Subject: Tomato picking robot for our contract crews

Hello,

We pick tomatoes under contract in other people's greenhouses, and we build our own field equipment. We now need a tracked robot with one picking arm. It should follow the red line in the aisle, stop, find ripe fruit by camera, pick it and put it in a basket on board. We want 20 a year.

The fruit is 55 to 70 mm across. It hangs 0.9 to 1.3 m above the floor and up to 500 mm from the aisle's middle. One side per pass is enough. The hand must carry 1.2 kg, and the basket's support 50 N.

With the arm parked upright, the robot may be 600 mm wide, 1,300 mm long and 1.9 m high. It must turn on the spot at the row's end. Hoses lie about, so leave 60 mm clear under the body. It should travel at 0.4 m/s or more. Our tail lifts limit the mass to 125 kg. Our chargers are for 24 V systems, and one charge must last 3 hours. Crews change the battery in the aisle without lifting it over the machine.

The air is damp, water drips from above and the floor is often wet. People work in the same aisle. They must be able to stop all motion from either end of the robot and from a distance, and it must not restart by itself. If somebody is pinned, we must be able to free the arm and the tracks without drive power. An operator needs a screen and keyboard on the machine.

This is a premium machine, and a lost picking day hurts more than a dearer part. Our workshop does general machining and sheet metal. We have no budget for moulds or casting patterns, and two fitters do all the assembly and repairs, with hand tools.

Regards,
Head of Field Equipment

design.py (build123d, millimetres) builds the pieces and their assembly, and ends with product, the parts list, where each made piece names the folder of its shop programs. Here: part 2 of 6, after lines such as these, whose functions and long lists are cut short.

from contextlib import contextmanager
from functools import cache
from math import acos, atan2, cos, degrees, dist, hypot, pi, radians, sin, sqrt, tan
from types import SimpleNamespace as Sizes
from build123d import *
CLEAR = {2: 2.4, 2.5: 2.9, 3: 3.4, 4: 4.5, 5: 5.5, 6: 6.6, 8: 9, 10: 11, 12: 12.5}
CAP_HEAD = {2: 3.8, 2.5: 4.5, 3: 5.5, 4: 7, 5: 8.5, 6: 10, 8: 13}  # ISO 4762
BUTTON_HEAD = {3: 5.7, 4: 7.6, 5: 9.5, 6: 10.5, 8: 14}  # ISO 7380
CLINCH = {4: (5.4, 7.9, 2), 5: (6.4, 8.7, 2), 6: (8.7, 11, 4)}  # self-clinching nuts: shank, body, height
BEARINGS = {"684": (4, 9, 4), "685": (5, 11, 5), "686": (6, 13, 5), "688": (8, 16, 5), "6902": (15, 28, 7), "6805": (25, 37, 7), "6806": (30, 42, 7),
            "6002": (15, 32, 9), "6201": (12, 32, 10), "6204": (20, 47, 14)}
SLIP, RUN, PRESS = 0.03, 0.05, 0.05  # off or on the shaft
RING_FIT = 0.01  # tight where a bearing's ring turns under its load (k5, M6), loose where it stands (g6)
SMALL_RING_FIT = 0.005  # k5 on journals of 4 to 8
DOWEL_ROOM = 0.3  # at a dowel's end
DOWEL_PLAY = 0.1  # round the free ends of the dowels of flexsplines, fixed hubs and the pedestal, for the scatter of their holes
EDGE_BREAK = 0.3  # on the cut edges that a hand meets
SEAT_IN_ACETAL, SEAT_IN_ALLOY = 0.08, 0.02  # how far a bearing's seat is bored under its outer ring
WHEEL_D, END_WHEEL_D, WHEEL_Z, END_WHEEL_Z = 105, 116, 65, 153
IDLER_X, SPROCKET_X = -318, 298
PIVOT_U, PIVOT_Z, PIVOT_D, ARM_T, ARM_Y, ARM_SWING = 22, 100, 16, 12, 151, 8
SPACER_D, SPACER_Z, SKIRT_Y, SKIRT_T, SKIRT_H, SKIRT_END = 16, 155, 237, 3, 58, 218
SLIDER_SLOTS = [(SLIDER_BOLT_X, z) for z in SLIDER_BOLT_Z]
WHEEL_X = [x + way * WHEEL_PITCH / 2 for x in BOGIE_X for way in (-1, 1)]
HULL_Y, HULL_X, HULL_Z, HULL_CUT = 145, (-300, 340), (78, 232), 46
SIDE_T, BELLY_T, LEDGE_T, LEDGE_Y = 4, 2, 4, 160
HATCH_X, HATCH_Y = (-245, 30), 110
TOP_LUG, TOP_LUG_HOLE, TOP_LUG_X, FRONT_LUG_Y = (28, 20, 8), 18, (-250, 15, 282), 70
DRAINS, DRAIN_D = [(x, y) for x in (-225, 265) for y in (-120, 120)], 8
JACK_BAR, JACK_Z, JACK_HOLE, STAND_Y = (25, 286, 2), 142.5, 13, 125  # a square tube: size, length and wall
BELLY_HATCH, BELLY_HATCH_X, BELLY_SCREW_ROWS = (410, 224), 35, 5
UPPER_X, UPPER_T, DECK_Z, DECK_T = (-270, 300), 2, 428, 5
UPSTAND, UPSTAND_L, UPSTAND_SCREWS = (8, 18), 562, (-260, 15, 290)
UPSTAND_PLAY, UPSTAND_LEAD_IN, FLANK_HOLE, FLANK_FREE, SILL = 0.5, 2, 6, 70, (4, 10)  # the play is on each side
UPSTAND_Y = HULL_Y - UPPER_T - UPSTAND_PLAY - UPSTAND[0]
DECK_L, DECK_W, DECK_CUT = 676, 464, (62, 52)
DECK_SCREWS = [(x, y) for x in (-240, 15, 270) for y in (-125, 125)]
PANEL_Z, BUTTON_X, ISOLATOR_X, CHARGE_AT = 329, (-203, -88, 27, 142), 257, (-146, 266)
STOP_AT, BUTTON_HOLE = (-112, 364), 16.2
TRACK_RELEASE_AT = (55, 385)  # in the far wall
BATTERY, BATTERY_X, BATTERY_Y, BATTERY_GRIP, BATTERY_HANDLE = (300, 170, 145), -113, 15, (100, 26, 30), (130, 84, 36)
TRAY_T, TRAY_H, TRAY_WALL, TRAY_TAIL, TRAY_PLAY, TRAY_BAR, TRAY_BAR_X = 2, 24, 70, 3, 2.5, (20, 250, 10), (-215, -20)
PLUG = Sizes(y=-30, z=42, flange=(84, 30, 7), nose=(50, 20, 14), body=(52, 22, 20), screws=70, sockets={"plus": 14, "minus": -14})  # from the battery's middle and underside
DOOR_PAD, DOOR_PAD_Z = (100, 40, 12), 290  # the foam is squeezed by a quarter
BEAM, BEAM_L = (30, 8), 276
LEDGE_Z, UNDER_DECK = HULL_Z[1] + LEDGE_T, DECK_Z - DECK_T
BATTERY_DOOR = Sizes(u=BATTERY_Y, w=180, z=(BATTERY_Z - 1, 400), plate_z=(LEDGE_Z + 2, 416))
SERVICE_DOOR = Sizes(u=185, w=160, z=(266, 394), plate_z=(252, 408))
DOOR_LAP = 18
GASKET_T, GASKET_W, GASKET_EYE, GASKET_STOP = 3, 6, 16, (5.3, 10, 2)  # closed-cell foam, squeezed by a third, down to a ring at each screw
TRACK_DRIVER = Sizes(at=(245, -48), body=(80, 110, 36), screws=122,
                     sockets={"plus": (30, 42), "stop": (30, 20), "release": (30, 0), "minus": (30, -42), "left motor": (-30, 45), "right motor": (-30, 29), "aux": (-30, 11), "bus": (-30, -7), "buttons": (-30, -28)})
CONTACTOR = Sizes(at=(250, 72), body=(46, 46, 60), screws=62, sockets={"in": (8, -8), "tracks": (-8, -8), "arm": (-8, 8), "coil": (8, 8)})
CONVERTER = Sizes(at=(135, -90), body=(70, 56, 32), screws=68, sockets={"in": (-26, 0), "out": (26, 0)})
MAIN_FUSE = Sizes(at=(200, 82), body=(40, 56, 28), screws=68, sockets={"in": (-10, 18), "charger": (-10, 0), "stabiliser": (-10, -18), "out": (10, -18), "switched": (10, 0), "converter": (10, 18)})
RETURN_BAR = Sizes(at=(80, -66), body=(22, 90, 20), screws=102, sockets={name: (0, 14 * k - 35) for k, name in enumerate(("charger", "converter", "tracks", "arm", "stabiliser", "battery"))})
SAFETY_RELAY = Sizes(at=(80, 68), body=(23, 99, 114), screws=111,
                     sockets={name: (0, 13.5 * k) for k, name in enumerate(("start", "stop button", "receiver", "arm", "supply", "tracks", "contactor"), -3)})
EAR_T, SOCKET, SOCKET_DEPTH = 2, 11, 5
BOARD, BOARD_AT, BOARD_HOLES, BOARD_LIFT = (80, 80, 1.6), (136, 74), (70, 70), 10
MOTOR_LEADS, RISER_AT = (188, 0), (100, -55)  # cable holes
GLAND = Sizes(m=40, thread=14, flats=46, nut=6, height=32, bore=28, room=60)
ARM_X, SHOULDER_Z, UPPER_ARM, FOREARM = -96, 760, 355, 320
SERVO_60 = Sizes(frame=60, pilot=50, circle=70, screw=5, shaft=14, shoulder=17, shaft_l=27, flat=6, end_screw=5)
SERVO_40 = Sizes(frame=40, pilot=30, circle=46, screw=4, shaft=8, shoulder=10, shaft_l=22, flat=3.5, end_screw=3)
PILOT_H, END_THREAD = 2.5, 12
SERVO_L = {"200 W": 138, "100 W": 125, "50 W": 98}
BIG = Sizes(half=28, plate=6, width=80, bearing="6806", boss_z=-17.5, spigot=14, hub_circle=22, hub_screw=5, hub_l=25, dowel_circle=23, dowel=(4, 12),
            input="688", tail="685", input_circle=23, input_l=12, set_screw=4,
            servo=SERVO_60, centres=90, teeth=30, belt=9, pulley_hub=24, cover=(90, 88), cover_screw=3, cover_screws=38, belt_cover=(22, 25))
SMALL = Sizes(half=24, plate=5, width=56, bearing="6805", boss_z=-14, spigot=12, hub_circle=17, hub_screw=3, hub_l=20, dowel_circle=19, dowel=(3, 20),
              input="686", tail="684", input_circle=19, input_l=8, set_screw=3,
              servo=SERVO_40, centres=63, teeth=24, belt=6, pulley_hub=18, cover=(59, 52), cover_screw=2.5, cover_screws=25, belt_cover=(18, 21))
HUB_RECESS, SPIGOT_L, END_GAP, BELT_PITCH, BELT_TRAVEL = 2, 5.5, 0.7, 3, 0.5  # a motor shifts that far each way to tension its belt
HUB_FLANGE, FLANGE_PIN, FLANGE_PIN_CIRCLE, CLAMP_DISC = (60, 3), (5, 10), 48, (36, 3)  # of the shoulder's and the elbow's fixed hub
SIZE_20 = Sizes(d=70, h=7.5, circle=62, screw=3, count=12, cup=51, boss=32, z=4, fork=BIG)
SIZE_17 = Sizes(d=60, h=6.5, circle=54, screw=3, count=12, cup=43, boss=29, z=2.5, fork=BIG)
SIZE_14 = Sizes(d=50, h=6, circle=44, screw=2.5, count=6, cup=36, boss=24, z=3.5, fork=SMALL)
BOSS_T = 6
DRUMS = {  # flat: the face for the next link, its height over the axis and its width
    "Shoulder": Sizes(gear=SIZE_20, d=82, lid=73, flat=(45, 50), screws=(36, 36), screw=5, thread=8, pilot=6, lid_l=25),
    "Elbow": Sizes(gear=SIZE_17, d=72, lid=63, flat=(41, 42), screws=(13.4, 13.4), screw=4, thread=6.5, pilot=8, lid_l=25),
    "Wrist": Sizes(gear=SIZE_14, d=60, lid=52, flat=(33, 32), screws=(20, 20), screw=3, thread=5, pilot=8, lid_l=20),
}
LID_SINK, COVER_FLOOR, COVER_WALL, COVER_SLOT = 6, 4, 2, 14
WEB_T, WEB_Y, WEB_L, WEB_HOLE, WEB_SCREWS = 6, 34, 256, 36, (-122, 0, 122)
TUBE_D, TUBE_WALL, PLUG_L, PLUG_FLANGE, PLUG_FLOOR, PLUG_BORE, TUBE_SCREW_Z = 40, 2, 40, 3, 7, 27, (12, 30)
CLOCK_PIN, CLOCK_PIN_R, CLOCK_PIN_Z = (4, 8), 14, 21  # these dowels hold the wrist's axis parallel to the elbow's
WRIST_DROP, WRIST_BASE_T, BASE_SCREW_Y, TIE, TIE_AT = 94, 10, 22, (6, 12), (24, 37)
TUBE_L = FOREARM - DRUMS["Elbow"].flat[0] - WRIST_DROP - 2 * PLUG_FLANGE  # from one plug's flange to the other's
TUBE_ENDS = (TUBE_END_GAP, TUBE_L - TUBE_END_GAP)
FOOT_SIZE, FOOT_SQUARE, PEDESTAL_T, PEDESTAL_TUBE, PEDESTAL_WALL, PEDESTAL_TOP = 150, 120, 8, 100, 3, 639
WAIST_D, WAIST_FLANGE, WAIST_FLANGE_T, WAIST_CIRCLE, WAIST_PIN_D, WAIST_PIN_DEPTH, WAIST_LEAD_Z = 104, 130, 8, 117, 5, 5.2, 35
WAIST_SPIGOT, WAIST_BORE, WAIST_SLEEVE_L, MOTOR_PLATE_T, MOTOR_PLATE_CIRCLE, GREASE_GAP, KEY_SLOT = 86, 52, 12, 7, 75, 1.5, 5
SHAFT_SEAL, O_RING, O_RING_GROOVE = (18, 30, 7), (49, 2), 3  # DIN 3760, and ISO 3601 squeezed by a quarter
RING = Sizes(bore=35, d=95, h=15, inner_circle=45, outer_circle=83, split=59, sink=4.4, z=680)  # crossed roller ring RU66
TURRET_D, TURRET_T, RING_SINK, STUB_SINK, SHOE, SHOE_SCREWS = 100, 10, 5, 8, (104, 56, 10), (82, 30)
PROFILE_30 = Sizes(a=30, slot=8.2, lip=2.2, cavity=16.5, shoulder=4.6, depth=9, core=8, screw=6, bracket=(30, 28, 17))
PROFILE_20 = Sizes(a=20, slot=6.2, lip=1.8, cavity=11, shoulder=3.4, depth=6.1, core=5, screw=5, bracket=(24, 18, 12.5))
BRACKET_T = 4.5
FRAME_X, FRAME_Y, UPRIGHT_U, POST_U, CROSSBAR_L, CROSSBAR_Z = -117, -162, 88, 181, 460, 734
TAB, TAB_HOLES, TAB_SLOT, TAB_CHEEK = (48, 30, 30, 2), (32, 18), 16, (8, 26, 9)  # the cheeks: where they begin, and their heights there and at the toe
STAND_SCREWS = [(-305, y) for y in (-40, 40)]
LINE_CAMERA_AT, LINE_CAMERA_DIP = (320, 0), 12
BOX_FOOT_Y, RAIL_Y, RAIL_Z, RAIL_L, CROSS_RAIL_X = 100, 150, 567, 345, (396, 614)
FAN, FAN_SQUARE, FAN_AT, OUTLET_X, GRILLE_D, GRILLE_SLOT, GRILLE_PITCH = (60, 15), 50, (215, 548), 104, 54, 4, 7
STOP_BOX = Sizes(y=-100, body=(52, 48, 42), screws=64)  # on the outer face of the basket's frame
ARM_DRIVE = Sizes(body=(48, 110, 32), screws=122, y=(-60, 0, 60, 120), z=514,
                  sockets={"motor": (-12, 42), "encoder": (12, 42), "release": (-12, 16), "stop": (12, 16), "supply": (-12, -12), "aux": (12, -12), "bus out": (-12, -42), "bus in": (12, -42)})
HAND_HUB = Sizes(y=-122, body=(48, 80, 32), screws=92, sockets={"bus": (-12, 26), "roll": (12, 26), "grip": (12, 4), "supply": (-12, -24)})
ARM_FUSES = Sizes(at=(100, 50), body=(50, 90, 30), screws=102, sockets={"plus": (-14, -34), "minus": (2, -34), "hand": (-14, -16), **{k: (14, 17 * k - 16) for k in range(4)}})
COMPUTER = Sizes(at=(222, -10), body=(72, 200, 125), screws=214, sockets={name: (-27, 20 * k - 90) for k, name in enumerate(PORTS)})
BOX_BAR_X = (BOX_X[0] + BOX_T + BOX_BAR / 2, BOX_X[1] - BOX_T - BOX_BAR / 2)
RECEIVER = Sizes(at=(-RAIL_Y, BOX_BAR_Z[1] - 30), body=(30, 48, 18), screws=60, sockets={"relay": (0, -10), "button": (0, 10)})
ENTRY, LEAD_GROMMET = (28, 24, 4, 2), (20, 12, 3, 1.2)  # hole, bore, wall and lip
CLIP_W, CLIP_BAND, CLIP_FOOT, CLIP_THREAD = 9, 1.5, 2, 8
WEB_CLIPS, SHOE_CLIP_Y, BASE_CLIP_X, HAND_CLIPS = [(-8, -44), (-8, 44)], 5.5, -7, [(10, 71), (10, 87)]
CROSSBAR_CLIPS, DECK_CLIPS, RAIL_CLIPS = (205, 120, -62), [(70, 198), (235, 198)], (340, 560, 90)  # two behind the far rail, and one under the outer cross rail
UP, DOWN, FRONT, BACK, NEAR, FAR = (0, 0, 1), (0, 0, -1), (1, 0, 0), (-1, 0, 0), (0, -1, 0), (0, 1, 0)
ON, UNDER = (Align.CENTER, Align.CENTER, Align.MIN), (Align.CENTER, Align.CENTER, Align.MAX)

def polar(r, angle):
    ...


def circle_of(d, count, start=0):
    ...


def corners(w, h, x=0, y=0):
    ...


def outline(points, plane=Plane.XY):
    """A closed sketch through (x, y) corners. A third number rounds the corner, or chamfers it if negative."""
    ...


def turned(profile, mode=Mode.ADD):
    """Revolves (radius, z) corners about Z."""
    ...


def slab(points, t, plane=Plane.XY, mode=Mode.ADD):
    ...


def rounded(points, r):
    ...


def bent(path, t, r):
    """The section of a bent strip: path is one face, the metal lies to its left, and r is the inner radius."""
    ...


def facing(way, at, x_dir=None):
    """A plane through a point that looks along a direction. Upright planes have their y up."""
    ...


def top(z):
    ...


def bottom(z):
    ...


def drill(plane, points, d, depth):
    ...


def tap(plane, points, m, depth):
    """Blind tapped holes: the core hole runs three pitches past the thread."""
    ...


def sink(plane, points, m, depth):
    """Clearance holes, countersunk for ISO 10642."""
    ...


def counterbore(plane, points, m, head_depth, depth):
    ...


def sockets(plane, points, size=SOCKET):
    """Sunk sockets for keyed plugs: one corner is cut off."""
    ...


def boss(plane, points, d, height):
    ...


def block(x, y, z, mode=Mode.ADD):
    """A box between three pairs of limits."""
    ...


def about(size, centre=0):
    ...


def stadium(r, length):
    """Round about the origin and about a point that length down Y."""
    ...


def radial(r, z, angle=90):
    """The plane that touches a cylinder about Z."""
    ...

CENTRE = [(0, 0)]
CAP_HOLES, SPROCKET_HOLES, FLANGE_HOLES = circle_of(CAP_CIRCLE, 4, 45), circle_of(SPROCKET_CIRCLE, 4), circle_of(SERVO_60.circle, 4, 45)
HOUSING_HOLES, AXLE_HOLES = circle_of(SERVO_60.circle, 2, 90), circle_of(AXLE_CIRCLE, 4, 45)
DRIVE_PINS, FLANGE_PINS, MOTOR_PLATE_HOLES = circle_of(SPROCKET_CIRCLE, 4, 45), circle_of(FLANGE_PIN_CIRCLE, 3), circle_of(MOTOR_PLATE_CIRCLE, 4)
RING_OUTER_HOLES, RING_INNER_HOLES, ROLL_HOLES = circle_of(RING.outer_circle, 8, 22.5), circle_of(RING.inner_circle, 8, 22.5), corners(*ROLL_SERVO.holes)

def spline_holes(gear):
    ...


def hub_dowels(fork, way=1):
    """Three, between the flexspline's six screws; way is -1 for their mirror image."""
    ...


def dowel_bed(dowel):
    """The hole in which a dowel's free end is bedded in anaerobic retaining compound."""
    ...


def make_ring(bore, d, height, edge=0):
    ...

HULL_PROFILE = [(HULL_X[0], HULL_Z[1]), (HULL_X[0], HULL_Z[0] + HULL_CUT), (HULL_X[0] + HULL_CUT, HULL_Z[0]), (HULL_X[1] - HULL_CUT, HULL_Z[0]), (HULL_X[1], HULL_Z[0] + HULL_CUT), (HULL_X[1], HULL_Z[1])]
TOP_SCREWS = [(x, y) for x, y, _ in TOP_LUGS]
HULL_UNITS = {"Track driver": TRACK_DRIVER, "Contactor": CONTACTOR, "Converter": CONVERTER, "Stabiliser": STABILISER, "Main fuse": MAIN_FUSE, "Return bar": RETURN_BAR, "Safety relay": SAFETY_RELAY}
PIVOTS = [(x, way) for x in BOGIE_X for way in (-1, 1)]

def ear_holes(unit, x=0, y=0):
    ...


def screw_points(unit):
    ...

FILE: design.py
@cache
def make_hull_side():
    """The gear motor's holes are those of the 60 servo flange."""
    face = top(SIDE_T)
    with BuildPart() as side:
        slab([HULL_PROFILE[0], *rounded(HULL_PROFILE[1:-1], 2 * BELLY_T), HULL_PROFILE[-1]], SIDE_T)
        drill(face, [(x + way * PIVOT_U, PIVOT_Z) for x, way in PIVOTS], CLEAR[12], SIDE_T)
        drill(face, [*[(x, SPACER_Z) for x in WHEEL_X], *SLIDER_SLOTS], CLEAR[8], SIDE_T)
        drill(face, [(SPROCKET_X, END_WHEEL_Z)], SERVO_60.pilot + 0.5, SIDE_T)
        drill(face, [(SPROCKET_X + x, END_WHEEL_Z + z) for x, z in FLANGE_HOLES], CLEAR[5], SIDE_T)
        drill(face, [(SPROCKET_X + x, END_WHEEL_Z + z) for x, z in HOUSING_HOLES], 5, SIDE_T)
    return side.part


def belly_screws():
    """A row along each side of the hatch, and one screw in the middle of each end."""
    (length, width), last = (size + DOOR_LAP for size in BELLY_HATCH), BELLY_SCREW_ROWS - 1
    return [(BELLY_HATCH_X + length * (k / last - 0.5), way * width / 2) for k in range(BELLY_SCREW_ROWS) for way in (-1, 0, 1) if way or k in (0, last)]


@cache
def make_belly():
    """Its hatch lies under the gear motors, their plugs and all eight pivot nuts, and a gear motor passes through it."""
    half = HULL_Y - SIDE_T
    with BuildPart() as belly:
        slab(bent(HULL_PROFILE, BELLY_T, BELLY_T), 2 * half, Plane.XZ.offset(-half))
        slab(rounded(corners(*BELLY_HATCH, BELLY_HATCH_X), 10), BELLY_T, top(HULL_Z[0]), Mode.SUBTRACT)
        drill(top(HULL_Z[0] + BELLY_T), belly_screws(), CLINCH[5][0], BELLY_T)
        drill(top(HULL_Z[0] + BELLY_T), DRAINS, DRAIN_D, BELLY_T)
    return belly.part


@cache
def make_belly_hatch():
    with BuildPart() as plate:
        slab(rounded(corners(*[size + 2 * DOOR_LAP for size in BELLY_HATCH], BELLY_HATCH_X), 8), BELLY_T)
        drill(top(BELLY_T), belly_screws(), CLEAR[5], BELLY_T)
    return plate.part


@cache
def make_jacking_bar():
    """Lies across an end of the hull. Its middle hole takes the jack's pin, and the other two take the stands'."""
    size, length, wall = JACK_BAR
    end, inner = Plane.XZ.offset(-length / 2), size - 2 * wall
    with BuildPart() as bar:
        slab(rounded(corners(size, size), 2 * wall), length, end)
        slab(rounded(corners(inner, inner), wall), length, end, Mode.SUBTRACT)
        drill(bottom(-size / 2), [(0, y) for y in (-STAND_Y, 0, STAND_Y)], JACK_HOLE, wall)
    return bar.part


@cache
def make_top_lug():
    """Takes a screw of the hull's top."""
    length, width, t = TOP_LUG
    with BuildPart() as lug:
        slab([(TOP_LUG_HOLE, width / 2), (TOP_LUG_HOLE - length, width / 2, 6), (TOP_LUG_HOLE - length, -width / 2, 6), (TOP_LUG_HOLE, -width / 2)], t)
        drill(top(t), CENTRE, 6, t)
    return lug.part


@cache
def make_hull_top():
    face = top(LEDGE_T)
    with BuildPart() as plate:
        slab(rounded(corners(HULL_X[1] - HULL_X[0], 2 * LEDGE_Y, sum(HULL_X) / 2), 4), LEDGE_T)
        slab(rounded(corners(HATCH_X[1] - HATCH_X[0], 2 * HATCH_Y, sum(HATCH_X) / 2), 10), LEDGE_T, mode=Mode.SUBTRACT)
        drill(face, [MOTOR_LEADS], ENTRY[0], LEDGE_T)
        drill(face, TOP_SCREWS, CLEAR[6], LEDGE_T)
        drill(face, [p for unit in HULL_UNITS.values() for p in screw_points(unit)], 4, LEDGE_T)
        drill(face, corners(*BOARD_HOLES, *BOARD_AT), 3, LEDGE_T)
    return plate.part


@cache
def make_upstand():
    """Carries the upper hull's screws, and its bevels lead the hull on."""
    t, high = UPSTAND
    with BuildPart() as bar:
        slab([(-high / 2, 0), (high / 2, 0, -UPSTAND_LEAD_IN), (high / 2, t, -UPSTAND_LEAD_IN), (-high / 2, t)], UPSTAND_L, Plane.YZ.offset(about(UPSTAND_L, sum(UPPER_X) / 2)[0]))
        drill(top(t), [(x, 0) for x in UPSTAND_SCREWS], 5, t)
    return bar.part


@cache
def make_sill():
    """Joins the upstands' ends, behind an end wall."""
    with BuildPart() as bar:
        slab(corners(SILL[0], 2 * UPSTAND_Y), SILL[1])
    return bar.part


@cache
def make_tray_bar():
    with BuildPart() as bar:
        slab(corners(*TRAY_BAR[:2]), TRAY_BAR[2])
    return bar.part


PLUG_SEAT = facing(BACK, (BATTERY[0] / 2 + PLUG.flange[2], PLUG.y, PLUG.z))  # in the battery's coordinates
PLUG_SCREWS = [(way * PLUG.screws / 2, 0) for way in (-1, 1)]


@cache
def make_battery_tray():
    """Its sides guide the battery, and its front wall carries the plug. Z = 0 is the battery's underside."""
    half, rear, front, wall = BATTERY[1] / 2 + TRAY_PLAY + TRAY_T, -BATTERY[0] / 2 - TRAY_TAIL, PLUG_SEAT.origin.X + TRAY_T, BATTERY[1] - 10
    with BuildPart() as tray:
        slab(bent([(-half, TRAY_H), (-half, -TRAY_T), (half, -TRAY_T), (half, TRAY_H)], TRAY_T, TRAY_T), front - 10 - rear, Plane.YZ.offset(rear))
        slab(bent([(rear, -TRAY_T), (front, -TRAY_T), (front, TRAY_WALL)], TRAY_T, TRAY_T), wall, Plane.XZ.offset(-wall / 2))
        slab(rounded(corners(PLUG.body[0] + 1, PLUG.body[1] + 1), 2), TRAY_T, PLUG_SEAT.offset(-TRAY_T), Mode.SUBTRACT)
        drill(PLUG_SEAT, PLUG_SCREWS, CLEAR[4], TRAY_T)
    return tray.part


@cache
def make_battery_pad():
    with BuildPart() as pad:
        slab(corners(*DOOR_PAD[:2]), DOOR_PAD[2])
    return pad.part


def door_screws(door):
    return corners(door.w + DOOR_LAP, door.plate_z[1] - door.plate_z[0] - 50, door.u, sum(door.plate_z) / 2)


def doorway(door, plane):
    """Cuts a wall for a door and its clinch nuts."""
    slab(rounded(corners(door.w, door.z[1] - door.z[0], door.u, sum(door.z) / 2), 5), UPPER_T, plane, Mode.SUBTRACT)
    drill(plane.offset(UPPER_T), door_screws(door), CLINCH[5][0], UPPER_T)


def door_plate(door):
    with BuildPart() as plate:
        slab(rounded(corners(door.w + 2 * DOOR_LAP, door.plate_z[1] - door.plate_z[0], door.u, sum(door.plate_z) / 2), 8), UPPER_T)
        drill(top(UPPER_T), door_screws(door), CLEAR[5], UPPER_T)
    return plate.part


def gasket(inside, screws):
    """A foam band round an opening (width, height and middle), with an eye for the stop ring at each screw. It is drawn free, and one face of it is self-adhesive."""
    w, h, *middle = inside
    with BuildPart() as band:
        slab(rounded(corners(w + 2 * GASKET_W, h + 2 * GASKET_W, *middle), 1), GASKET_T)
        slab(rounded(corners(*inside), 5), GASKET_T, mode=Mode.SUBTRACT)
        boss(top(0), screws, GASKET_EYE, GASKET_T)
        drill(top(GASKET_T), screws, GASKET_STOP[1], GASKET_T)
    return band.part


def door_gasket(door):
    return gasket((door.w, door.z[1] - door.z[0], door.u, sum(door.z) / 2), door_screws(door))


@cache
def make_battery_gasket():
    return door_gasket(BATTERY_DOOR)


@cache
def make_service_gasket():
    return door_gasket(SERVICE_DOOR)


@cache
def make_battery_door():
    """Laps over the sill, and its pad holds the battery on its plug."""
    return door_plate(BATTERY_DOOR)


@cache
def make_service_door():
    """Behind it lie the fuses, the power board, the safety relay, the contactor and the track driver."""
    return door_plate(SERVICE_DOOR)


FOOT_BOLTS = corners(FOOT_SQUARE, FOOT_SQUARE, ARM_X)
BOX_FEET = [(x, y) for x in BOX_BAR_X for y in (-BOX_FOOT_Y, BOX_FOOT_Y)]
ISOLATOR_SCREWS, CHARGE_SCREWS = [(0, -19), (0, 19)], [(0, -16), (0, 16)]


@cache
def make_upper_hull():
    near, roof = facing(NEAR, (0, -HULL_Y, 0)), top(UNDER_DECK)
    with BuildPart() as hull:
        slab(bent([(HULL_Y, LEDGE_Z), (HULL_Y, UNDER_DECK), (-HULL_Y, UNDER_DECK), (-HULL_Y, LEDGE_Z)], UPPER_T, UPPER_T), UPPER_X[1] - UPPER_X[0], Plane.YZ.offset(UPPER_X[0]))
        drill(near, [(x, LEDGE_Z + UPSTAND[1] / 2) for x in UPSTAND_SCREWS], FLANK_HOLE, 2 * HULL_Y)
        drill(near, [(x, PANEL_Z) for x in BUTTON_X], BUTTON_HOLE, UPPER_T)
        drill(Plane.XZ.offset(UPPER_T - HULL_Y), [TRACK_RELEASE_AT], BUTTON_HOLE, UPPER_T)
        drill(near, [(ISOLATOR_X, PANEL_Z)], 26, UPPER_T)
        drill(near, [CHARGE_AT], 20, UPPER_T)
        drill(near, [*[(ISOLATOR_X, PANEL_Z + z) for _, z in ISOLATOR_SCREWS], *[(CHARGE_AT[0] + x, CHARGE_AT[1]) for _, x in CHARGE_SCREWS]], CLEAR[3], UPPER_T)
        drill(roof, DECK_SCREWS, CLINCH[6][0], UPPER_T)
        drill(roof, [*FOOT_BOLTS, *BOX_FEET], CLEAR[8], UPPER_T)
        drill(roof, [RISER_AT], GLAND.room, UPPER_T)
        doorway(SERVICE_DOOR, Plane.XZ.offset(-HULL_Y))
    return hull.part


def end_wall(rear):
    """Its foot tapers, and is bedded in sealant instead of welded, so that the screws can draw the hull's flanks onto the upstands."""
    half = HULL_Y - UPPER_T
    edge = [(half - UPSTAND_PLAY, LEDGE_Z), (half, LEDGE_Z + FLANK_FREE), (half, UNDER_DECK - UPPER_T, UPPER_T)]
    with BuildPart() as wall:
        slab([*edge, *[(-y, *rest) for y, *rest in edge[::-1]]], UPPER_T)
        if rear:
            drill(top(UPPER_T), [STOP_AT], 22.3, UPPER_T)
            doorway(BATTERY_DOOR, Plane.XY)
    return wall.part


@cache
def make_front_wall():
    return end_wall(False)


@cache
def make_rear_wall():
    return end_wall(True)


@cache
def make_deck_beam():
    with BuildPart() as beam:
        slab(corners(BEAM[0], BEAM_L), BEAM[1])
        drill(top(BEAM[1]), [(0, -FOOT_SQUARE / 2), (0, FOOT_SQUARE / 2)], 8, BEAM[1])
    return beam.part


UPRIGHTS = [(FRAME_X + way * UPRIGHT_U, FRAME_Y) for way in (-1, 1)]
FRAME_FACE = FRAME_Y - PROFILE_30.a / 2
MOUNT_SCREWS = [(0, -13), (0, 13)]


@cache
def make_deck():
    x, y, face = DECK_L / 2, DECK_W / 2, top(DECK_T)
    quarter = [(x, y - DECK_CUT[1]), (x - DECK_CUT[0], y)]
    half = [*quarter, *[(-a, b) for a, b in quarter[::-1]]]
    with BuildPart() as deck:
        slab(rounded([*half, *[(-a, -b) for a, b in half]], 4), DECK_T)
        sink(face, DECK_SCREWS, 6, DECK_T)
        drill(face, [*FOOT_BOLTS, *UPRIGHTS], CLEAR[8], DECK_T)
        drill(face, [RISER_AT], GLAND.m + 0.5, DECK_T)
        drill(face, [*BOX_FEET, *STAND_SCREWS, *[(u, FRAME_FACE - TAB_HOLES[0]) for u, _ in UPRIGHTS]], 5, DECK_T)
        drill(face, [*DECK_CLIPS, *[(LINE_CAMERA_AT[0] + a, LINE_CAMERA_AT[1] + b) for a, b in MOUNT_SCREWS]], 4, DECK_T)
    return deck.part


# ================================================================ electrics
@cache
def make_battery():
    """A grip at the door's end, a sunk handle on top, and its two poles hidden in a socket at the front."""
    (length, width, high), (grip_w, grip_h, grip_d), (well_l, well_w, well_d) = BATTERY, BATTERY_GRIP, BATTERY_HANDLE
    rear, grip_z = -length / 2, high - 55
    with BuildPart() as battery:
        slab(rounded(corners(length, width), 8), high)
        block((rear, rear + grip_d), about(grip_w), about(grip_h, grip_z), Mode.SUBTRACT)
        block((rear + 8, rear + grip_d), about(grip_w), (grip_z, grip_z + grip_h + 5), Mode.SUBTRACT)
        slab(rounded(corners(well_l, well_w), 12), well_d, top(high - well_d), Mode.SUBTRACT)
        block(about(well_l), about(22), (high - 10, high))
        slab(rounded(corners(PLUG.nose[0] + 0.4, PLUG.nose[1] + 0.4), 2), PLUG.nose[2] + 0.5, PLUG_SEAT.offset(PLUG.flange[2]), Mode.SUBTRACT)
    return battery.part


@cache
def make_battery_plug():
    """A drawer connector whose nose floats and finds the battery's socket. Z = 0 lies on the tray's front wall."""
    with BuildPart() as plug:
        slab(rounded(corners(*PLUG.flange[:2]), 4), PLUG.flange[2])
        slab(rounded(corners(*PLUG.nose[:2]), 5), PLUG.nose[2], top(PLUG.flange[2]))
        chamfer(plug.edges().group_by(Axis.Z)[-1], TRAY_PLAY + 0.5)
        slab(rounded(corners(*PLUG.body[:2]), 2), PLUG.body[2], bottom(0))
        sockets(bottom(-PLUG.body[2]), [(-y, 0) for y in PLUG.sockets.values()])
        drill(top(PLUG.flange[2]), PLUG_SCREWS, 4, PLUG.flange[2])
    return plug.part


def flanged_unit(unit, fins=0, round_body=False, screw=4):
    """A bought box with two mounting ears along Y, cooling fins and sockets."""
    w, l, h = unit.body
    with BuildPart() as part:
        slab(rounded(corners(w, unit.screws + 12), 4), EAR_T)
        slab(rounded(corners(w, l), w / 2 if round_body else 3), h)
        if fins:
            with Locations((0, 0, h)), GridLocations(7, 0, fins, 1):
                Box(4, l, 6, align=UNDER, mode=Mode.SUBTRACT)
        sockets(top(h), unit.sockets.values())
        drill(top(EAR_T), ear_holes(unit), CLEAR[screw], EAR_T)
    return part.part


@cache
def make_track_driver():
    return flanged_unit(TRACK_DRIVER, 6)


@cache
def make_contactor():
    return flanged_unit(CONTACTOR, round_body=True)


@cache
def make_converter():
    return flanged_unit(CONVERTER, 5)


@cache
def make_main_fuse():
    return flanged_unit(MAIN_FUSE)


@cache
def make_return_bar():
    return flanged_unit(RETURN_BAR)


@cache
def make_safety_relay():
    return flanged_unit(SAFETY_RELAY)


@cache
def make_arm_fuses():
    return flanged_unit(ARM_FUSES)


@cache
def make_hand_hub():
    return flanged_unit(HAND_HUB)


@cache
def make_arm_drive():
    return flanged_unit(ARM_DRIVE)


@cache
def make_computer():
    return flanged_unit(COMPUTER, 6)


@cache
def make_stop_receiver():
    return flanged_unit(RECEIVER, screw=5)


@cache
def make_power_board():
    """Fuses for the stop circuit, the brakes and the lamps, and the 5 V and 12 V converters."""
    with BuildPart() as board:
        slab(corners(*BOARD[:2]), BOARD[2])
        drill(top(BOARD[2]), corners(*BOARD_HOLES), 3.2, BOARD[2])
    return board.part


@cache
def make_board_spacer():
    with BuildPart() as spacer:
        slab(circle_of(6.3, 6), BOARD_LIFT)
        boss(bottom(0), CENTRE, 3, 5)
        drill(top(BOARD_LIFT), CENTRE, 3, 7)
    return spacer.part


@cache
def make_push_button():
    with BuildPart() as button:
        turned([(0, -28), (6, -28), (6, -16), (8, -16), (8, 0), (9.5, 0), (9.5, 1), (7.5, 2.5), (6, 2.5), (6, 1.5), (5.5, 1.5), (5.5, 3.5, -0.5), (0, 3.5)])
    return button.part


@cache
def make_guarded_button():
    """Its face lies 5 mm down in a collar that only a fingertip enters."""
    with BuildPart() as button:
        turned([(0, -28), (6, -28), (6, -16), (8, -16), (8, 0), (11, 0), (11, 8, -1), (8, 8), (8, 1.5), (5.5, 1.5), (5.5, 3, -0.5), (0, 3)])
    return button.part


@cache
def make_turning_switch():
    """A knob with a grip across it."""
    with BuildPart() as switch:
        turned([(0, -28), (6, -28), (6, -16), (8, -16), (8, 0), (9.5, 0), (9.5, 4, -1.5), (0, 4)])
        block(about(4), about(15), (3, 14))
    return switch.part


MUSHROOM = [(14, 0), (14, 6), (9, 6), (9, 10), (18, 10), (18, 19, 5), (0, 20)]


@cache
def make_stop_button():
    with BuildPart() as button:
        turned([(0, -45), (10, -45), (10, -14), (11, -14), (11, 0), *MUSHROOM])
    return button.part


@cache
def make_stop_box():
    """Z = 0 lies on the rail. Its ears lie along Y, the mushroom points along -X, and the lead enters from below."""
    length, high, deep = STOP_BOX.body
    with BuildPart() as box:
        slab(rounded(corners(PROFILE_20.a, STOP_BOX.screws + 12), 4), BRACKET_T)
        slab(rounded(corners(high, length), 3), deep)
        drill(top(BRACKET_T), ear_holes(STOP_BOX), CLEAR[5], BRACKET_T)
        sockets(facing(FRONT, (high / 2, 0, deep / 2)), CENTRE)
        revolve(outline([(0, 0), *MUSHROOM], Plane((-high / 2, 0, deep / 2 + 2), FAR, UP)), Axis((0, 0, deep / 2 + 2), FRONT))
    return box.part


def flange_fitting(body_d, depth, knob_d, knob_h, screws):
    """Goes in from behind a 2 mm wall; Z = 0 is the wall's outer face."""
    with BuildPart() as part:
        slab(rounded(corners(body_d, 2 * screws[1][1] + 10), 5), 5, top(-UPPER_T - 5))
        turned([(0, -depth), (body_d / 2, -depth), (body_d / 2, -UPPER_T), (knob_d / 2, -UPPER_T), (knob_d / 2, knob_h, 2), (0, knob_h)])
        drill(top(-UPPER_T), screws, 3, 5)
    return part.part


@cache
def make_isolator():
    return flange_fitting(32, 42, 25, 10, ISOLATOR_SCREWS)


@cache
def make_charging_socket():
    return flange_fitting(22, 28, 19, 7, CHARGE_SCREWS)


@cache
def make_box_socket():
    with BuildPart() as socket:
        turned([(0, -18), (6, -18), (6, 0), (8, 0), (8, 3), (6, 3), (6, 8), (4, 8), (4, 3), (0, 3)])
    return socket.part


@cache
def make_grommet(hole, bore, wall, lap):
    r, lip = hole / 2, hole / 2 + lap
    with BuildPart() as grommet:
        turned([(bore / 2, -wall - 1.5), (lip, -wall - 1.5), (lip, -wall), (r, -wall), (r, 0), (lip, 0), (lip, 1.5), (bore / 2, 1.5)])
    return grommet.part


@cache
def make_gland():
    """Z = 0 seals on the deck. Its seats for the cables are one bore"""
    g = GLAND
    with BuildPart() as gland:
        turned([(0, -g.thread), (g.m / 2, -g.thread, -1), (g.m / 2, 0), (g.flats / 2 - 1, 0), (g.flats / 2 - 1, g.height, 5), (0, g.height)])
        for z in (0, g.height / 2):
            slab(circle_of(g.flats / cos(pi / 6), 6), g.nut, top(z))
        drill(top(g.height), CENTRE, g.bore, g.height + g.thread)
    return gland.part


@cache
def make_fan():
    size, t = FAN
    with BuildPart() as fan:
        slab(rounded(corners(size, size), 4), t)
        turned([(13, 0), (size / 2 - 1.5, 0), (size / 2 - 1.5, t), (13, t)], Mode.SUBTRACT)
        with Locations((0, 0, t / 2)), PolarLocations(20.5, 7):
            Box(17, 1.2, 13, rotation=(45, 0, 0))
        drill(top(t), corners(FAN_SQUARE, FAN_SQUARE), 4, t)
    return fan.part


# ================================================================ bought drive parts
def lead_x(fork):
    """From a fork's middle to where the motor's cable leaves its cover."""
    return fork.half + fork.plate + fork.cover[1] / 3

@cache
def make_servo(power):
    """Flange, stator, brake and encoder cap. Z = 0 is the flange's face."""
    fork, length = SMALL if power == "50 W" else BIG, SERVO_L[power]
    s = fork.servo
    with BuildPart() as servo:
        slab(rounded(corners(s.frame, s.frame), -2), 10, top(-10))
        slab(rounded(corners(s.frame, s.frame), -s.frame / 7), length - 28, top(18 - length))
        boss(top(-length), CENTRE, s.frame - 4, 18)
        boss(top(0), CENTRE, s.pilot - SLIP, PILOT_H)
        drill(top(PILOT_H), CENTRE, s.shoulder + 0.4, PILOT_H + 30.2)
        drill(top(0), circle_of(s.circle, 4, 45), s.screw, 10)
        sockets(radial(s.frame / 2, -fork.half - lead_x(fork), -90), CENTRE)
        sockets(radial(s.frame / 2, -fork.half, 90), CENTRE, 8)
        sockets(bottom(-length), CENTRE)
    return servo.part


def flatted_shaft(d, start, end, flat, flat_from):
    with BuildPart() as shaft:
        turned([(0, start), (d / 2, start), (d / 2, end, -0.4), (0, end)])
        block(about(d), (flat, d), (flat_from, end), Mode.SUBTRACT)
    return shaft.part


@cache
def make_servo_shaft(power):
    s = SERVO_40 if power == "50 W" else SERVO_60
    with BuildPart() as shaft:
        add(flatted_shaft(s.shaft, PILOT_H, s.shaft_l, s.flat, 8))
        boss(top(-30), CENTRE, s.shoulder, 30 + PILOT_H)
        drill(top(s.shaft_l), CENTRE, s.end_screw, END_THREAD)
    return shaft.part


def gear_of(size):
    return {20: SIZE_20, 17: SIZE_17, 14: SIZE_14}[size]


@cache
def make_circular_spline(size):
    g = gear_of(size)
    with BuildPart() as spline:
        turned([(g.cup / 2 + 0.2, g.z), ((g.d - SLIP) / 2, g.z, -0.3), ((g.d - SLIP) / 2, g.z + g.h, -0.3), (g.cup / 2 + 0.2, g.z + g.h)])
        drill(top(g.z + g.h), spline_holes(g), CLEAR[g.screw], g.h)
    return spline.part


@cache
def make_flexspline(size):
    g = gear_of(size)
    f, r, rim = g.fork, g.cup / 2, g.z + g.h - 0.5
    z, bore, face = f.boss_z, f.spigot / 2, top(f.boss_z + BOSS_T)
    with BuildPart() as cup:
        turned([(bore, z), (g.boss / 2, z), (g.boss / 2, z + 2), (r, z + 2), (r, rim), (r - 0.8, rim), (r - 0.8, z + 2.8), (g.boss / 2, z + 2.8), (g.boss / 2, z + BOSS_T), (bore, z + BOSS_T)])
        drill(face, circle_of(f.hub_circle, 6), f.hub_screw, BOSS_T)
        drill(face, hub_dowels(f), f.dowel[0], BOSS_T)
    return cup.part


def cam_top(fork):
    return fork.half - (11 if fork is BIG else 10.5)


def cam_screw_z(fork):
    return cam_top(fork) - 0.75 * fork.set_screw


@cache
def make_wave_generator(size, bore):
    g = gear_of(size)
    r, rim, hub = g.cup / 2 - 1, g.z + g.h - 0.5, g.fork.pulley_hub / 2
    with BuildPart() as cam:
        turned([(bore / 2, g.z), (r, g.z, -0.5), (r, rim), (hub, rim), (hub, cam_top(g.fork)), (bore / 2, cam_top(g.fork))])
        drill(radial(hub, cam_screw_z(g.fork)), CENTRE, g.fork.set_screw, hub)
    return cam.part


def pulley_r(fork):
    return fork.teeth * BELT_PITCH / (2 * pi) - 0.38


def pulley_l(fork):
    return fork.belt + 3 + 1.5 * fork.set_screw


def pulley_screw_z(fork):
    return pulley_l(fork) - 0.75 * fork.set_screw


@cache
def make_pulley(big, bore):
    """HTD 3M, flanged, with a set screw in its hub."""
    f = BIG if big else SMALL
    r, w, hub = pulley_r(f), f.belt + 1, f.pulley_hub / 2
    with BuildPart() as pulley:
        turned([(bore / 2, 0), (r + 2.2, 0), (r + 2.2, 1), (r, 1), (r, w + 1), (r + 2.2, w + 1), (r + 2.2, w + 2), (hub, w + 2), (hub, pulley_l(f)), (bore / 2, pulley_l(f))])
        drill(top(w + 1), circle_of(2 * r - 0.5, f.teeth), 1.9, w)
        drill(radial(hub, pulley_screw_z(f)), CENTRE, f.set_screw, hub)
    return pulley.part


@cache
def make_belt(big):  # without its teeth
    f = BIG if big else SMALL
    with BuildPart() as belt:
        slab(stadium(pulley_r(f) + 1.2, f.centres), f.belt)
        slab(stadium(pulley_r(f), f.centres), f.belt, mode=Mode.SUBTRACT)
    return belt.part


@cache
def make_roller_ring(outer):
    face = top(RING.h)
    with BuildPart() as ring:
        if outer:
            turned([(RING.split / 2 + 0.25, 0), (RING.d / 2, 0, -0.5), (RING.d / 2, RING.h, -0.5), (RING.split / 2 + 0.25, RING.h)])
            counterbore(face, RING_OUTER_HOLES, 4, RING.sink, RING.h)
        else:
            turned([(RING.bore / 2, 0), (RING.split / 2, 0), (RING.split / 2, RING.h), (RING.bore / 2, RING.h)])
            drill(face, RING_INNER_HOLES, 4, RING.h)
    return ring.part


# ================================================================ waist
PEDESTAL_L = PEDESTAL_TOP - DECK_Z - 2 * PEDESTAL_T
WAIST_ORIGIN = RING.z - 2 + BIG.boss_z  # of the strain wave set, which hangs with its input down
WAIST_MOTOR_Z = WAIST_ORIGIN - cam_top(BIG) - WAIST_SLEEVE_L - PILOT_H


@cache
def make_pedestal_foot():
    with BuildPart() as foot:
        slab(rounded(corners(FOOT_SIZE, FOOT_SIZE), 10), PEDESTAL_T)
        slab(rounded(corners(PEDESTAL_TUBE - 16, PEDESTAL_TUBE - 16), 8), PEDESTAL_T, mode=Mode.SUBTRACT)
        drill(top(PEDESTAL_T), corners(FOOT_SQUARE, FOOT_SQUARE), CLEAR[8], PEDESTAL_T)
    return foot.part


@cache
def make_pedestal_tube():
    inner = PEDESTAL_TUBE - 2 * PEDESTAL_WALL
    with BuildPart() as tube:
        slab(rounded(corners(PEDESTAL_TUBE, PEDESTAL_TUBE), 2 * PEDESTAL_WALL), PEDESTAL_L)
        slab(rounded(corners(inner, inner), PEDESTAL_WALL), PEDESTAL_L, mode=Mode.SUBTRACT)
        drill(facing(FRONT, (PEDESTAL_TUBE / 2, 0, WAIST_LEAD_Z)), CENTRE, LEAD_GROMMET[0], PEDESTAL_WALL)
    return tube.part


WAIST_BOLTS, WAIST_PINS = circle_of(WAIST_CIRCLE, 4), circle_of(WAIST_CIRCLE, 2, 12)


@cache
def make_pedestal_top():
    """Faced after welding. The waist's housing stands on it with two dowels, and the motor hangs through it."""
    face = top(PEDESTAL_T)
    with BuildPart() as plate:
        slab(rounded(corners(WAIST_FLANGE + 6, WAIST_FLANGE + 6), 20), PEDESTAL_T)
        drill(face, CENTRE, WAIST_SPIGOT + 1, PEDESTAL_T)
        drill(face, WAIST_BOLTS, 6, PEDESTAL_T)
        drill(face, WAIST_PINS, WAIST_PIN_D, WAIST_PIN_DEPTH)
    return plate.part


WAIST_FLOOR, WAIST_SEAT = WAIST_MOTOR_Z + MOTOR_PLATE_T - PEDESTAL_TOP, RING.z - PEDESTAL_TOP


@cache
def make_waist_housing():
    """Z = 0 lies on the pedestal, whose dowels it takes with play. The seats of the roller ring, the circular spline and the motor plate narrow one after the other, and are bored in one chucking."""
    g, floor, seat, bore = SIZE_20, WAIST_FLOOR, WAIST_SEAT, WAIST_BORE / 2
    spline, high = WAIST_ORIGIN - g.z - g.h - PEDESTAL_TOP, seat + RING.h - 1
    with BuildPart() as housing:
        turned([(bore, floor, -1), (WAIST_SPIGOT / 2, floor, -1), (WAIST_SPIGOT / 2, 0), (WAIST_FLANGE / 2, 0, -0.5), (WAIST_FLANGE / 2, WAIST_FLANGE_T, -0.5), (WAIST_D / 2, WAIST_FLANGE_T),
                (WAIST_D / 2, high, -0.8), (RING.d / 2, high, -0.6), (RING.d / 2, seat), (g.d / 2 + 1, seat), (g.d / 2 + 1, spline + g.h + 1), (g.d / 2, spline + g.h), (g.d / 2, spline), (bore, spline, -0.5)])
        tap(top(seat), RING_OUTER_HOLES, 4, 11)
        tap(top(spline), spline_holes(g), 3, 9.5)
        tap(bottom(floor), MOTOR_PLATE_HOLES, 4, 11)
        drill(top(WAIST_FLANGE_T), WAIST_BOLTS, CLEAR[6], WAIST_FLANGE_T)
        drill(bottom(0), [(x, -y) for x, y in WAIST_PINS], WAIST_PIN_D + DOWEL_PLAY, WAIST_PIN_DEPTH)
    return housing.part


# Heights over the waist motor's face
SEAL_Z, O_RING_Z = PILOT_H + 0.5, MOTOR_PLATE_T + 4
GREASE_WALL_Z = WAIST_ORIGIN - (SIZE_20.z + SIZE_20.h - 0.5) - GREASE_GAP - WAIST_MOTOR_Z
KEY_SLOT_Z = WAIST_ORIGIN - cam_screw_z(BIG) - KEY_SLOT / 2 - WAIST_MOTOR_Z


@cache
def make_waist_motor_plate():
    """Z = 0 lies on the motor. With motor and wave generator it goes into the finished reducer last, from below. Its nose centres it, holds the shaft seal and the O-ring,
    and stands close under the generator, where it keeps the grease; the slot leads to the set screw."""
    pilot, nose, seal, hub = SERVO_60.pilot / 2, (WAIST_BORE - SLIP) / 2, SHAFT_SEAL[1] / 2, BIG.pulley_hub / 2 + 0.5
    (low, high), shoulder = about(O_RING_GROOVE, O_RING_Z), SEAL_Z + SHAFT_SEAL[2]
    with BuildPart() as plate:
        turned([(pilot, 0, -0.5), (WAIST_SPIGOT / 2, 0, -1), (WAIST_SPIGOT / 2, MOTOR_PLATE_T, -0.5), (nose, MOTOR_PLATE_T), (nose, low), (O_RING[0] / 2, low), (O_RING[0] / 2, high), (nose, high),
                (nose, GREASE_WALL_Z, -1), (hub, GREASE_WALL_Z, -0.3), (hub, shoulder), (seal, shoulder), (seal, SEAL_Z, -0.6), (pilot, SEAL_Z)])
        block(about(KEY_SLOT), (-WAIST_BORE, 0), (KEY_SLOT_Z, GREASE_WALL_Z), Mode.SUBTRACT)
        sink(top(MOTOR_PLATE_T), FLANGE_HOLES, 5, MOTOR_PLATE_T)
        drill(top(MOTOR_PLATE_T), MOTOR_PLATE_HOLES, CLEAR[4], MOTOR_PLATE_T)
    return plate.part


@cache
def make_waist_flange():
    """Z = 0 lies on the roller ring. The stub's spigot alone centres the flexspline; six screws and the cup's three bedded dowels take its torque."""
    stub, spigot, end, face = (RING.bore - SLIP) / 2, (BIG.spigot - RING_FIT) / 2, -RING.h - 2, top(TURRET_T)
    with BuildPart() as flange:
        turned([(0, end - SPIGOT_L), (spigot, end - SPIGOT_L, -0.4), (spigot, end), (stub, end, -0.8), (stub, 0), (28, 0), (28, 1), (TURRET_D / 2, 1, -0.5), (TURRET_D / 2, TURRET_T, -0.5), (0, TURRET_T)])
        counterbore(face, RING_INNER_HOLES, 4, RING_SINK, TURRET_T)
        counterbore(face, circle_of(BIG.hub_circle, 6), BIG.hub_screw, STUB_SINK, TURRET_T - end)
        drill(bottom(end), hub_dowels(BIG), dowel_bed(BIG.dowel), BOSS_T + 2 * DOWEL_ROOM)
        drill(face, corners(*SHOE_SCREWS), 5, TURRET_T)
        drill(face, CENTRE, 6, 10)
    return flange.part


@cache
def make_shoulder_foot():
    length, width, t = SHOE
    with BuildPart() as foot:
        slab(rounded(corners(length, width), 8), t)
        sink(top(t), corners(*SHOE_SCREWS), 5, t)
        sink(bottom(0), corners(*DRUMS["Shoulder"].screws[::-1]), 5, t)
        drill(top(t), CENTRE, 6, t)
        tap(facing(FRONT, (length / 2, 0, t / 2)), [(-SHOE_CLIP_Y, 0), (SHOE_CLIP_Y, 0)], 4, CLIP_THREAD)
    return foot.part


# ================================================================ fork joints
CLOCK_PIN_AT = [(-CLOCK_PIN_R, 0)]


def drum_face(name):
    return facing(FAR, (0, DRUMS[name].flat[0], 0))


def drum_outline(name):
    """A circle, and two tangents that rise to the flat."""
    d = DRUMS[name]
    r, corner = d.d / 2, (d.flat[1] / 2, d.flat[0])
    touch = degrees(atan2(corner[1], corner[0]) - acos(r / hypot(*corner)))
    with BuildSketch(top(END_GAP - d.gear.fork.half)) as sketch:
        with BuildLine():
            Polyline(polar(r, touch), corner, (-corner[0], corner[1]), polar(r, 180 - touch))
            ThreePointArc(polar(r, 180 - touch), (0, -r), polar(r, touch))
        make_face()
    return sketch.sketch


def seat_d(fork):
    return BEARINGS[fork.bearing][1] - SEAT_IN_ALLOY


def drum_bores(name):
    """From the belt side inward: diameter, and the height of each floor. The last is the far bearing's shoulder."""
    d = DRUMS[name]
    g, f = d.gear, d.gear.fork
    _, seat, width = BEARINGS[f.bearing]
    return [(d.lid, g.z + g.h - 0.3), (g.d, g.z), (g.cup + 2, 1 + width + 2 - f.half), (seat - 4, 1 + width - f.half)]


def drum(name):
    """Holds the circular spline and the far bearing, and carries the next link on its flat."""
    d = DRUMS[name]
    g, f = d.gear, d.gear.fork
    end, seat, width = f.half - END_GAP, seat_d(f), BEARINGS[f.bearing][2]
    with BuildPart() as part:
        extrude(drum_outline(name), 2 * end, dir=UP)
        for bore, floor in drum_bores(name):
            drill(top(end), CENTRE, bore, end - floor)
        drill(bottom(-end), CENTRE, seat, width + 1 - END_GAP)
        for plane, bore in ((top(end), d.lid), (bottom(-end), seat)):
            with Locations(plane):
                Cone(bore / 2, bore / 2 + 0.4, 0.4, align=UNDER, mode=Mode.SUBTRACT)
        tap(top(g.z), spline_holes(g), g.screw, 9)
        tap(drum_face(name), corners(*d.screws), d.screw, d.thread)
        drill(drum_face(name), CENTRE, d.pilot, 4 if d.pilot > 6 else 6)
        if name == "Elbow":
            drill(drum_face(name), CLOCK_PIN_AT, CLOCK_PIN[0], CLOCK_PIN[1] / 2 + DOWEL_ROOM)
    return part.part


def lid(name):
    """Clamps the circular spline and holds the belt side's bearing."""
    d = DRUMS[name]
    g, f = d.gear, d.gear.fork
    end, (_, ring, width), r, seat = f.half - END_GAP, BEARINGS[f.bearing], (d.lid - SLIP) / 2, seat_d(f) / 2
    with BuildPart() as part:
        turned([(ring / 2 - 2, g.z + g.h, -0.3), (r, g.z + g.h, -0.5), (r, end, -0.3), (seat, end, -0.3), (seat, f.half - 1 - width), (ring / 2 - 2, f.half - 1 - width)])
        counterbore(top(end), spline_holes(g), g.screw, LID_SINK, end)
    return part.part


def hub_d(fork):
    return BEARINGS[fork.bearing][0] + 3


def fixed_hub(fork):
    """Ties the flexspline to the far plate. Its spigot centres the cup and holds the input shaft's tail bearing. The big hub is of steel: the cup's three hardened dowels are bedded
    in it for the peak torque, and three more, far out in its flange, pass that to the plate. In the small one, the cup's dowels run on through the hub into the plate.."""
    r, spigot, z, shoulder = (BEARINGS[fork.bearing][0] + RING_FIT) / 2, (fork.spigot - RING_FIT) / 2, fork.boss_z, (hub_d(fork) - SLIP) / 2
    (_, ring, width), back, rim = BEARINGS[fork.tail], -fork.half - far_recess(fork)[1], (HUB_FLANGE[0] - SLIP) / 2
    foot = [(rim, back, -0.4), (rim, -fork.half), (shoulder, -fork.half)] if fork is BIG else [(shoulder, back, -0.4)]
    with BuildPart() as hub:
        turned([(0, back), *foot, (shoulder, 1 - fork.half), (r, 1 - fork.half), (r, z, -0.4), (spigot, z), (spigot, z + SPIGOT_L, -0.3), (0, z + SPIGOT_L)])
        drill(top(z + SPIGOT_L), CENTRE, ring, width + 1)
        drill(top(z), circle_of(fork.hub_circle, 6), CLEAR[fork.hub_screw], z - back)
        if fork is BIG:
            drill(top(z), hub_dowels(fork), dowel_bed(fork.dowel), BOSS_T + 2 * DOWEL_ROOM)
            drill(top(-fork.half), FLANGE_PINS, FLANGE_PIN[0], HUB_FLANGE[1])
        else:
            drill(top(z), hub_dowels(fork), dowel_bed(fork.dowel), z - back)
    return hub.part


def far_recess(fork):
    """Diameter and depth of the fixed hub's place in its plate. It alone centres the hub."""
    return HUB_FLANGE if fork is BIG else (hub_d(fork), HUB_RECESS)


@cache
def make_clamp_disc():
    """Spreads the force of the big hub's six screws over the arm plate."""
    d, t = CLAMP_DISC
    with BuildPart() as disc:
        boss(top(0), CENTRE, d, t)
        drill(top(t), circle_of(BIG.hub_circle, 6), CLEAR[BIG.hub_screw], t)
    return disc.part


def input_hub(fork):
    """The belt side's journal, with the input shaft's fixed bearing inside."""
    r, (_, ring, width), back = (BEARINGS[fork.bearing][0] + RING_FIT) / 2, BEARINGS[fork.input], fork.half + HUB_RECESS
    seat, nose = ring - RING_FIT, back - 2 * width - 1.5
    with BuildPart() as hub:
        turned([(seat / 2 - 1.25, nose), (r, nose, -0.5), (r, fork.half - 1), ((hub_d(fork) - SLIP) / 2, fork.half - 1), ((hub_d(fork) - SLIP) / 2, back, -0.4), (seat / 2, back, -0.3), (seat / 2, back - width), (seat / 2 - 1.25, back - width)])
        drill(top(back), circle_of(fork.input_circle, 4, 45), 3, back - nose)
    return hub.part


def pulley_z(fork):
    return fork.half + fork.plate + 2


def input_flats(fork):
    """Each flat's two ends, and their height over the axis."""
    return [(4, cam_top(fork) - 0.5), (pulley_z(fork) + fork.belt, pulley_z(fork) + pulley_l(fork))], BEARINGS[fork.input][0] / 2 - 0.5


def input_shaft(fork):
    """Runs through the drum, with a bearing on each side of the wave generator and a flat for each set screw."""
    (bore, _, width), (tail_bore, _, tail_width) = BEARINGS[fork.input], BEARINGS[fork.tail]
    r, journal, collar, nose, tail = (bore - RING_FIT) / 2, (bore + SMALL_RING_FIT) / 2, bore / 2 + 1, (bore - SLIP) / 2, (tail_bore + SMALL_RING_FIT) / 2
    shoulder, seat, end = fork.boss_z + SPIGOT_L, fork.half + HUB_RECESS - width, pulley_z(fork) + pulley_l(fork)
    flats, height = input_flats(fork)
    with BuildPart() as shaft:
        turned([(0, shoulder - tail_width), (tail, shoulder - tail_width, -0.3), (tail, shoulder), (tail_bore / 2 + 0.7, shoulder), (tail_bore / 2 + 0.7, shoulder + 1), (r, shoulder + 3), (r, cam_top(fork)),
                (collar, cam_top(fork)), (collar, seat), (journal, seat), (journal, seat + width), (nose, seat + width + 1), (nose, end, -0.4), (0, end)])
        for ends in flats:
            block(about(bore), (height, bore), ends, Mode.SUBTRACT)
    return shaft.part


def make_input_sleeve(big):
    """Between the fixed bearing and the pulley, which so holds the shaft against the wave generator's thrust."""
    fork = BIG if big else SMALL
    bore = BEARINGS[fork.input][0]
    return make_ring(bore + 0.1, bore + 2, pulley_z(fork) - fork.half - HUB_RECESS)


def belt_cover_screws(fork):
    return [(0, -fork.centres / 2 + way * fork.centres / 9) for way in (-1, 1)]


def motor_cover_screws(fork):
    return [(0, -fork.cover_screws), (0, fork.cover_screws)]


def belt_side(fork):
    """Features of a plate, Z = 0 its inner face: input hub at the origin, and the motor's flange."""
    t, s, face = fork.plate, fork.servo, top(fork.plate)
    drill(bottom(0), CENTRE, hub_d(fork), HUB_RECESS)
    drill(face, CENTRE, BEARINGS[fork.input][1] - 2.5, t)
    drill(face, circle_of(fork.input_circle, 4, 45), CLEAR[3], t)
    drill(bottom(0), [(0, fork.centres)], s.pilot + 2 * BELT_TRAVEL, 3)
    drill(face, [(0, -fork.centres)], s.shaft + 4, t)
    for d, depth in ((s.screw, t), (BUTTON_HEAD[s.screw] + 0.5, t / 2)):
        drill(face, [(x, y - fork.centres) for x, y in circle_of(s.circle, 4, 45)], d + 2 * BELT_TRAVEL, depth)
    drill(face, belt_cover_screws(fork), 3, t)


def far_side(fork, joint, way):
    """Features of a plate: the fixed hub at y = joint, and the window for the motor's body."""
    t, face, motor = fork.plate, top(fork.plate), joint + way * fork.centres
    pins, pin = (FLANGE_PINS, FLANGE_PIN) if fork is BIG else (hub_dowels(fork, -way), fork.dowel)
    drill(bottom(0), [(0, -joint)], *far_recess(fork))
    drill(face, [(x, y + joint) for x, y in circle_of(fork.hub_circle, 6)], CLEAR[fork.hub_screw], t)
    drill(face, [(x, y + joint) for x, y in pins], dowel_bed(pin), t)
    slab(rounded(corners(*[fork.servo.frame + 1 + 2 * BELT_TRAVEL] * 2, 0, motor), 2), t, mode=Mode.SUBTRACT)
    drill(face, [(x, y + motor) for x, y in motor_cover_screws(fork)], fork.cover_screw, t)


WEB_POINTS = [(x, y - UPPER_ARM / 2) for x in (-WEB_Y, WEB_Y) for y in WEB_SCREWS]


@cache
def make_arm_plate():
    """One end is the belt side of a joint, the other the far side of the next; the second copy lies end for end."""
    with BuildPart() as plate:
        slab(stadium(BIG.width / 2, UPPER_ARM), BIG.plate)
        belt_side(BIG)
        far_side(BIG, -UPPER_ARM, 1)
        drill(top(BIG.plate), WEB_POINTS, CLEAR[3], BIG.plate)
    return plate.part


@cache
def make_arm_web():
    with BuildPart() as web:
        slab(corners(2 * BIG.half, WEB_L), WEB_T, top(-WEB_T / 2))
        drill(top(WEB_T / 2), [(0, way * (UPPER_ARM / 2 - BIG.centres)) for way in (-1, 0, 1)], WEB_HOLE, WEB_T)
        drill(top(WEB_T / 2), WEB_CLIPS, 4, WEB_T)
        for way in (-1, 1):
            edge = facing((way, 0, 0), (way * BIG.half, 0, 0), FAR)
            tap(edge, [(y, 0) for y in WEB_SCREWS if y], 3, 8)
            drill(edge, [(0, 0)], 3, BIG.half)  # tapped through into the middle hole
    return web.part


BASE_POINTS = [(x, WRIST_BASE_T / 2 - WRIST_DROP) for x in (-BASE_SCREW_Y, BASE_SCREW_Y)]
TIE_POINTS = [(x, -TIE_AT[1]) for x in (-TIE_AT[0], TIE_AT[0])]


def wrist_plate(belt):
    r = SMALL.width / 2
    with BuildPart() as plate:
        slab([(r, r, r), (-r, r, r), (-r, -WRIST_DROP, 2), (r, -WRIST_DROP, 2)], SMALL.plate)
        if belt:
            belt_side(SMALL)
        else:
            far_side(SMALL, 0, -1)
        drill(top(SMALL.plate), BASE_POINTS, CLEAR[4], SMALL.plate)
        drill(top(SMALL.plate), TIE_POINTS, CLEAR[3], SMALL.plate)
    return plate.part


@cache
def make_wrist_belt_plate():
    return wrist_plate(True)


@cache
def make_wrist_motor_plate():
    return wrist_plate(False)


@cache
def make_wrist_base():
    t, d = WRIST_BASE_T, DRUMS["Elbow"]
    with BuildPart() as base:
        slab(corners(2 * SMALL.half, SMALL.width), t)
        drill(top(t), corners(*d.screws), d.screw, t)
        drill(top(t), CENTRE, d.pilot, t)
        drill(top(t), [(0, CLOCK_PIN_R)], CLOCK_PIN[0], t)
        for way in (-1, 1):
            tap(facing((way, 0, 0), (way * SMALL.half, 0, t / 2)), [(-BASE_SCREW_Y, 0), (BASE_SCREW_Y, 0)], 4, 9)
        tap(facing(NEAR, (BASE_CLIP_X, -SMALL.width / 2, t / 2)), CENTRE, 4, CLIP_THREAD)
    return base.part


@cache
def make_wrist_tie():
    with BuildPart() as tie:
        slab(corners(*TIE), 2 * SMALL.half, top(-SMALL.half))
        tap(top(SMALL.half), CENTRE, 3, 8)
        tap(bottom(-SMALL.half), CENTRE, 3, 8)
    return tie.part


TUBE_SCREW_ANGLES, TUBE_CLIP_ANGLES = (45, 135, 225, 315), (225, 315)
TUBE_PINS = [(0, CLOCK_PIN_Z), (0, TUBE_L - CLOCK_PIN_Z)]
TUBE_ROWS = [*TUBE_SCREW_Z, *[TUBE_L - z for z in TUBE_SCREW_Z]]


@cache
def make_tube_plug():
    """Closes each end of the forearm."""
    d, r = DRUMS["Elbow"], (TUBE_D - 2 * TUBE_WALL - 0.2) / 2
    with BuildPart() as plug:
        turned([(0, -3), ((d.pilot - SLIP) / 2, -3, -0.4), ((d.pilot - SLIP) / 2, 0), (TUBE_D / 2, 0, -0.3), (TUBE_D / 2, PLUG_FLANGE, -EDGE_BREAK), (r, PLUG_FLANGE), (r, PLUG_L, -0.8), (PLUG_BORE / 2, PLUG_L, -0.4), (PLUG_BORE / 2, PLUG_FLOOR), (0, PLUG_FLOOR)])
        drill(top(PLUG_FLOOR), corners(*d.screws), CLEAR[4], PLUG_FLOOR)
        for angle in TUBE_SCREW_ANGLES:
            drill(radial(r, PLUG_FLANGE, angle), [(0, z) for z in TUBE_SCREW_Z], 4, 6)
        drill(bottom(0), CLOCK_PIN_AT, CLOCK_PIN[0], CLOCK_PIN[1] / 2 + DOWEL_ROOM)
        drill(radial(r, PLUG_FLANGE, 180), TUBE_PINS[:1], CLOCK_PIN[0], 6)
    return plug.part


@cache
def make_forearm_tube():
    """Z = 0 lies on the lower plug's flange. Its sawn ends stand clear of both flanges, so its two dowels alone set the forearm's length."""
    low, high = TUBE_ENDS
    with BuildPart() as tube:
        turned([(TUBE_D / 2 - TUBE_WALL, low), (TUBE_D / 2, low), (TUBE_D / 2, high), (TUBE_D / 2 - TUBE_WALL, high)])
        for angle in TUBE_SCREW_ANGLES:
            drill(radial(TUBE_D / 2, 0, angle), [(0, z) for z in TUBE_ROWS], CLEAR[4], 4)
        drill(radial(TUBE_D / 2, 0, 180), TUBE_PINS, CLOCK_PIN[0], 4)
    return tube.part


def screw_wells(points, m, height):
    boss(top(0), points, CAP_HEAD[m] + 4, height)
    drill(top(height), points, CAP_HEAD[m] + 1, height - COVER_FLOOR)
    drill(top(COVER_FLOOR), points, CLEAR[m], COVER_FLOOR)
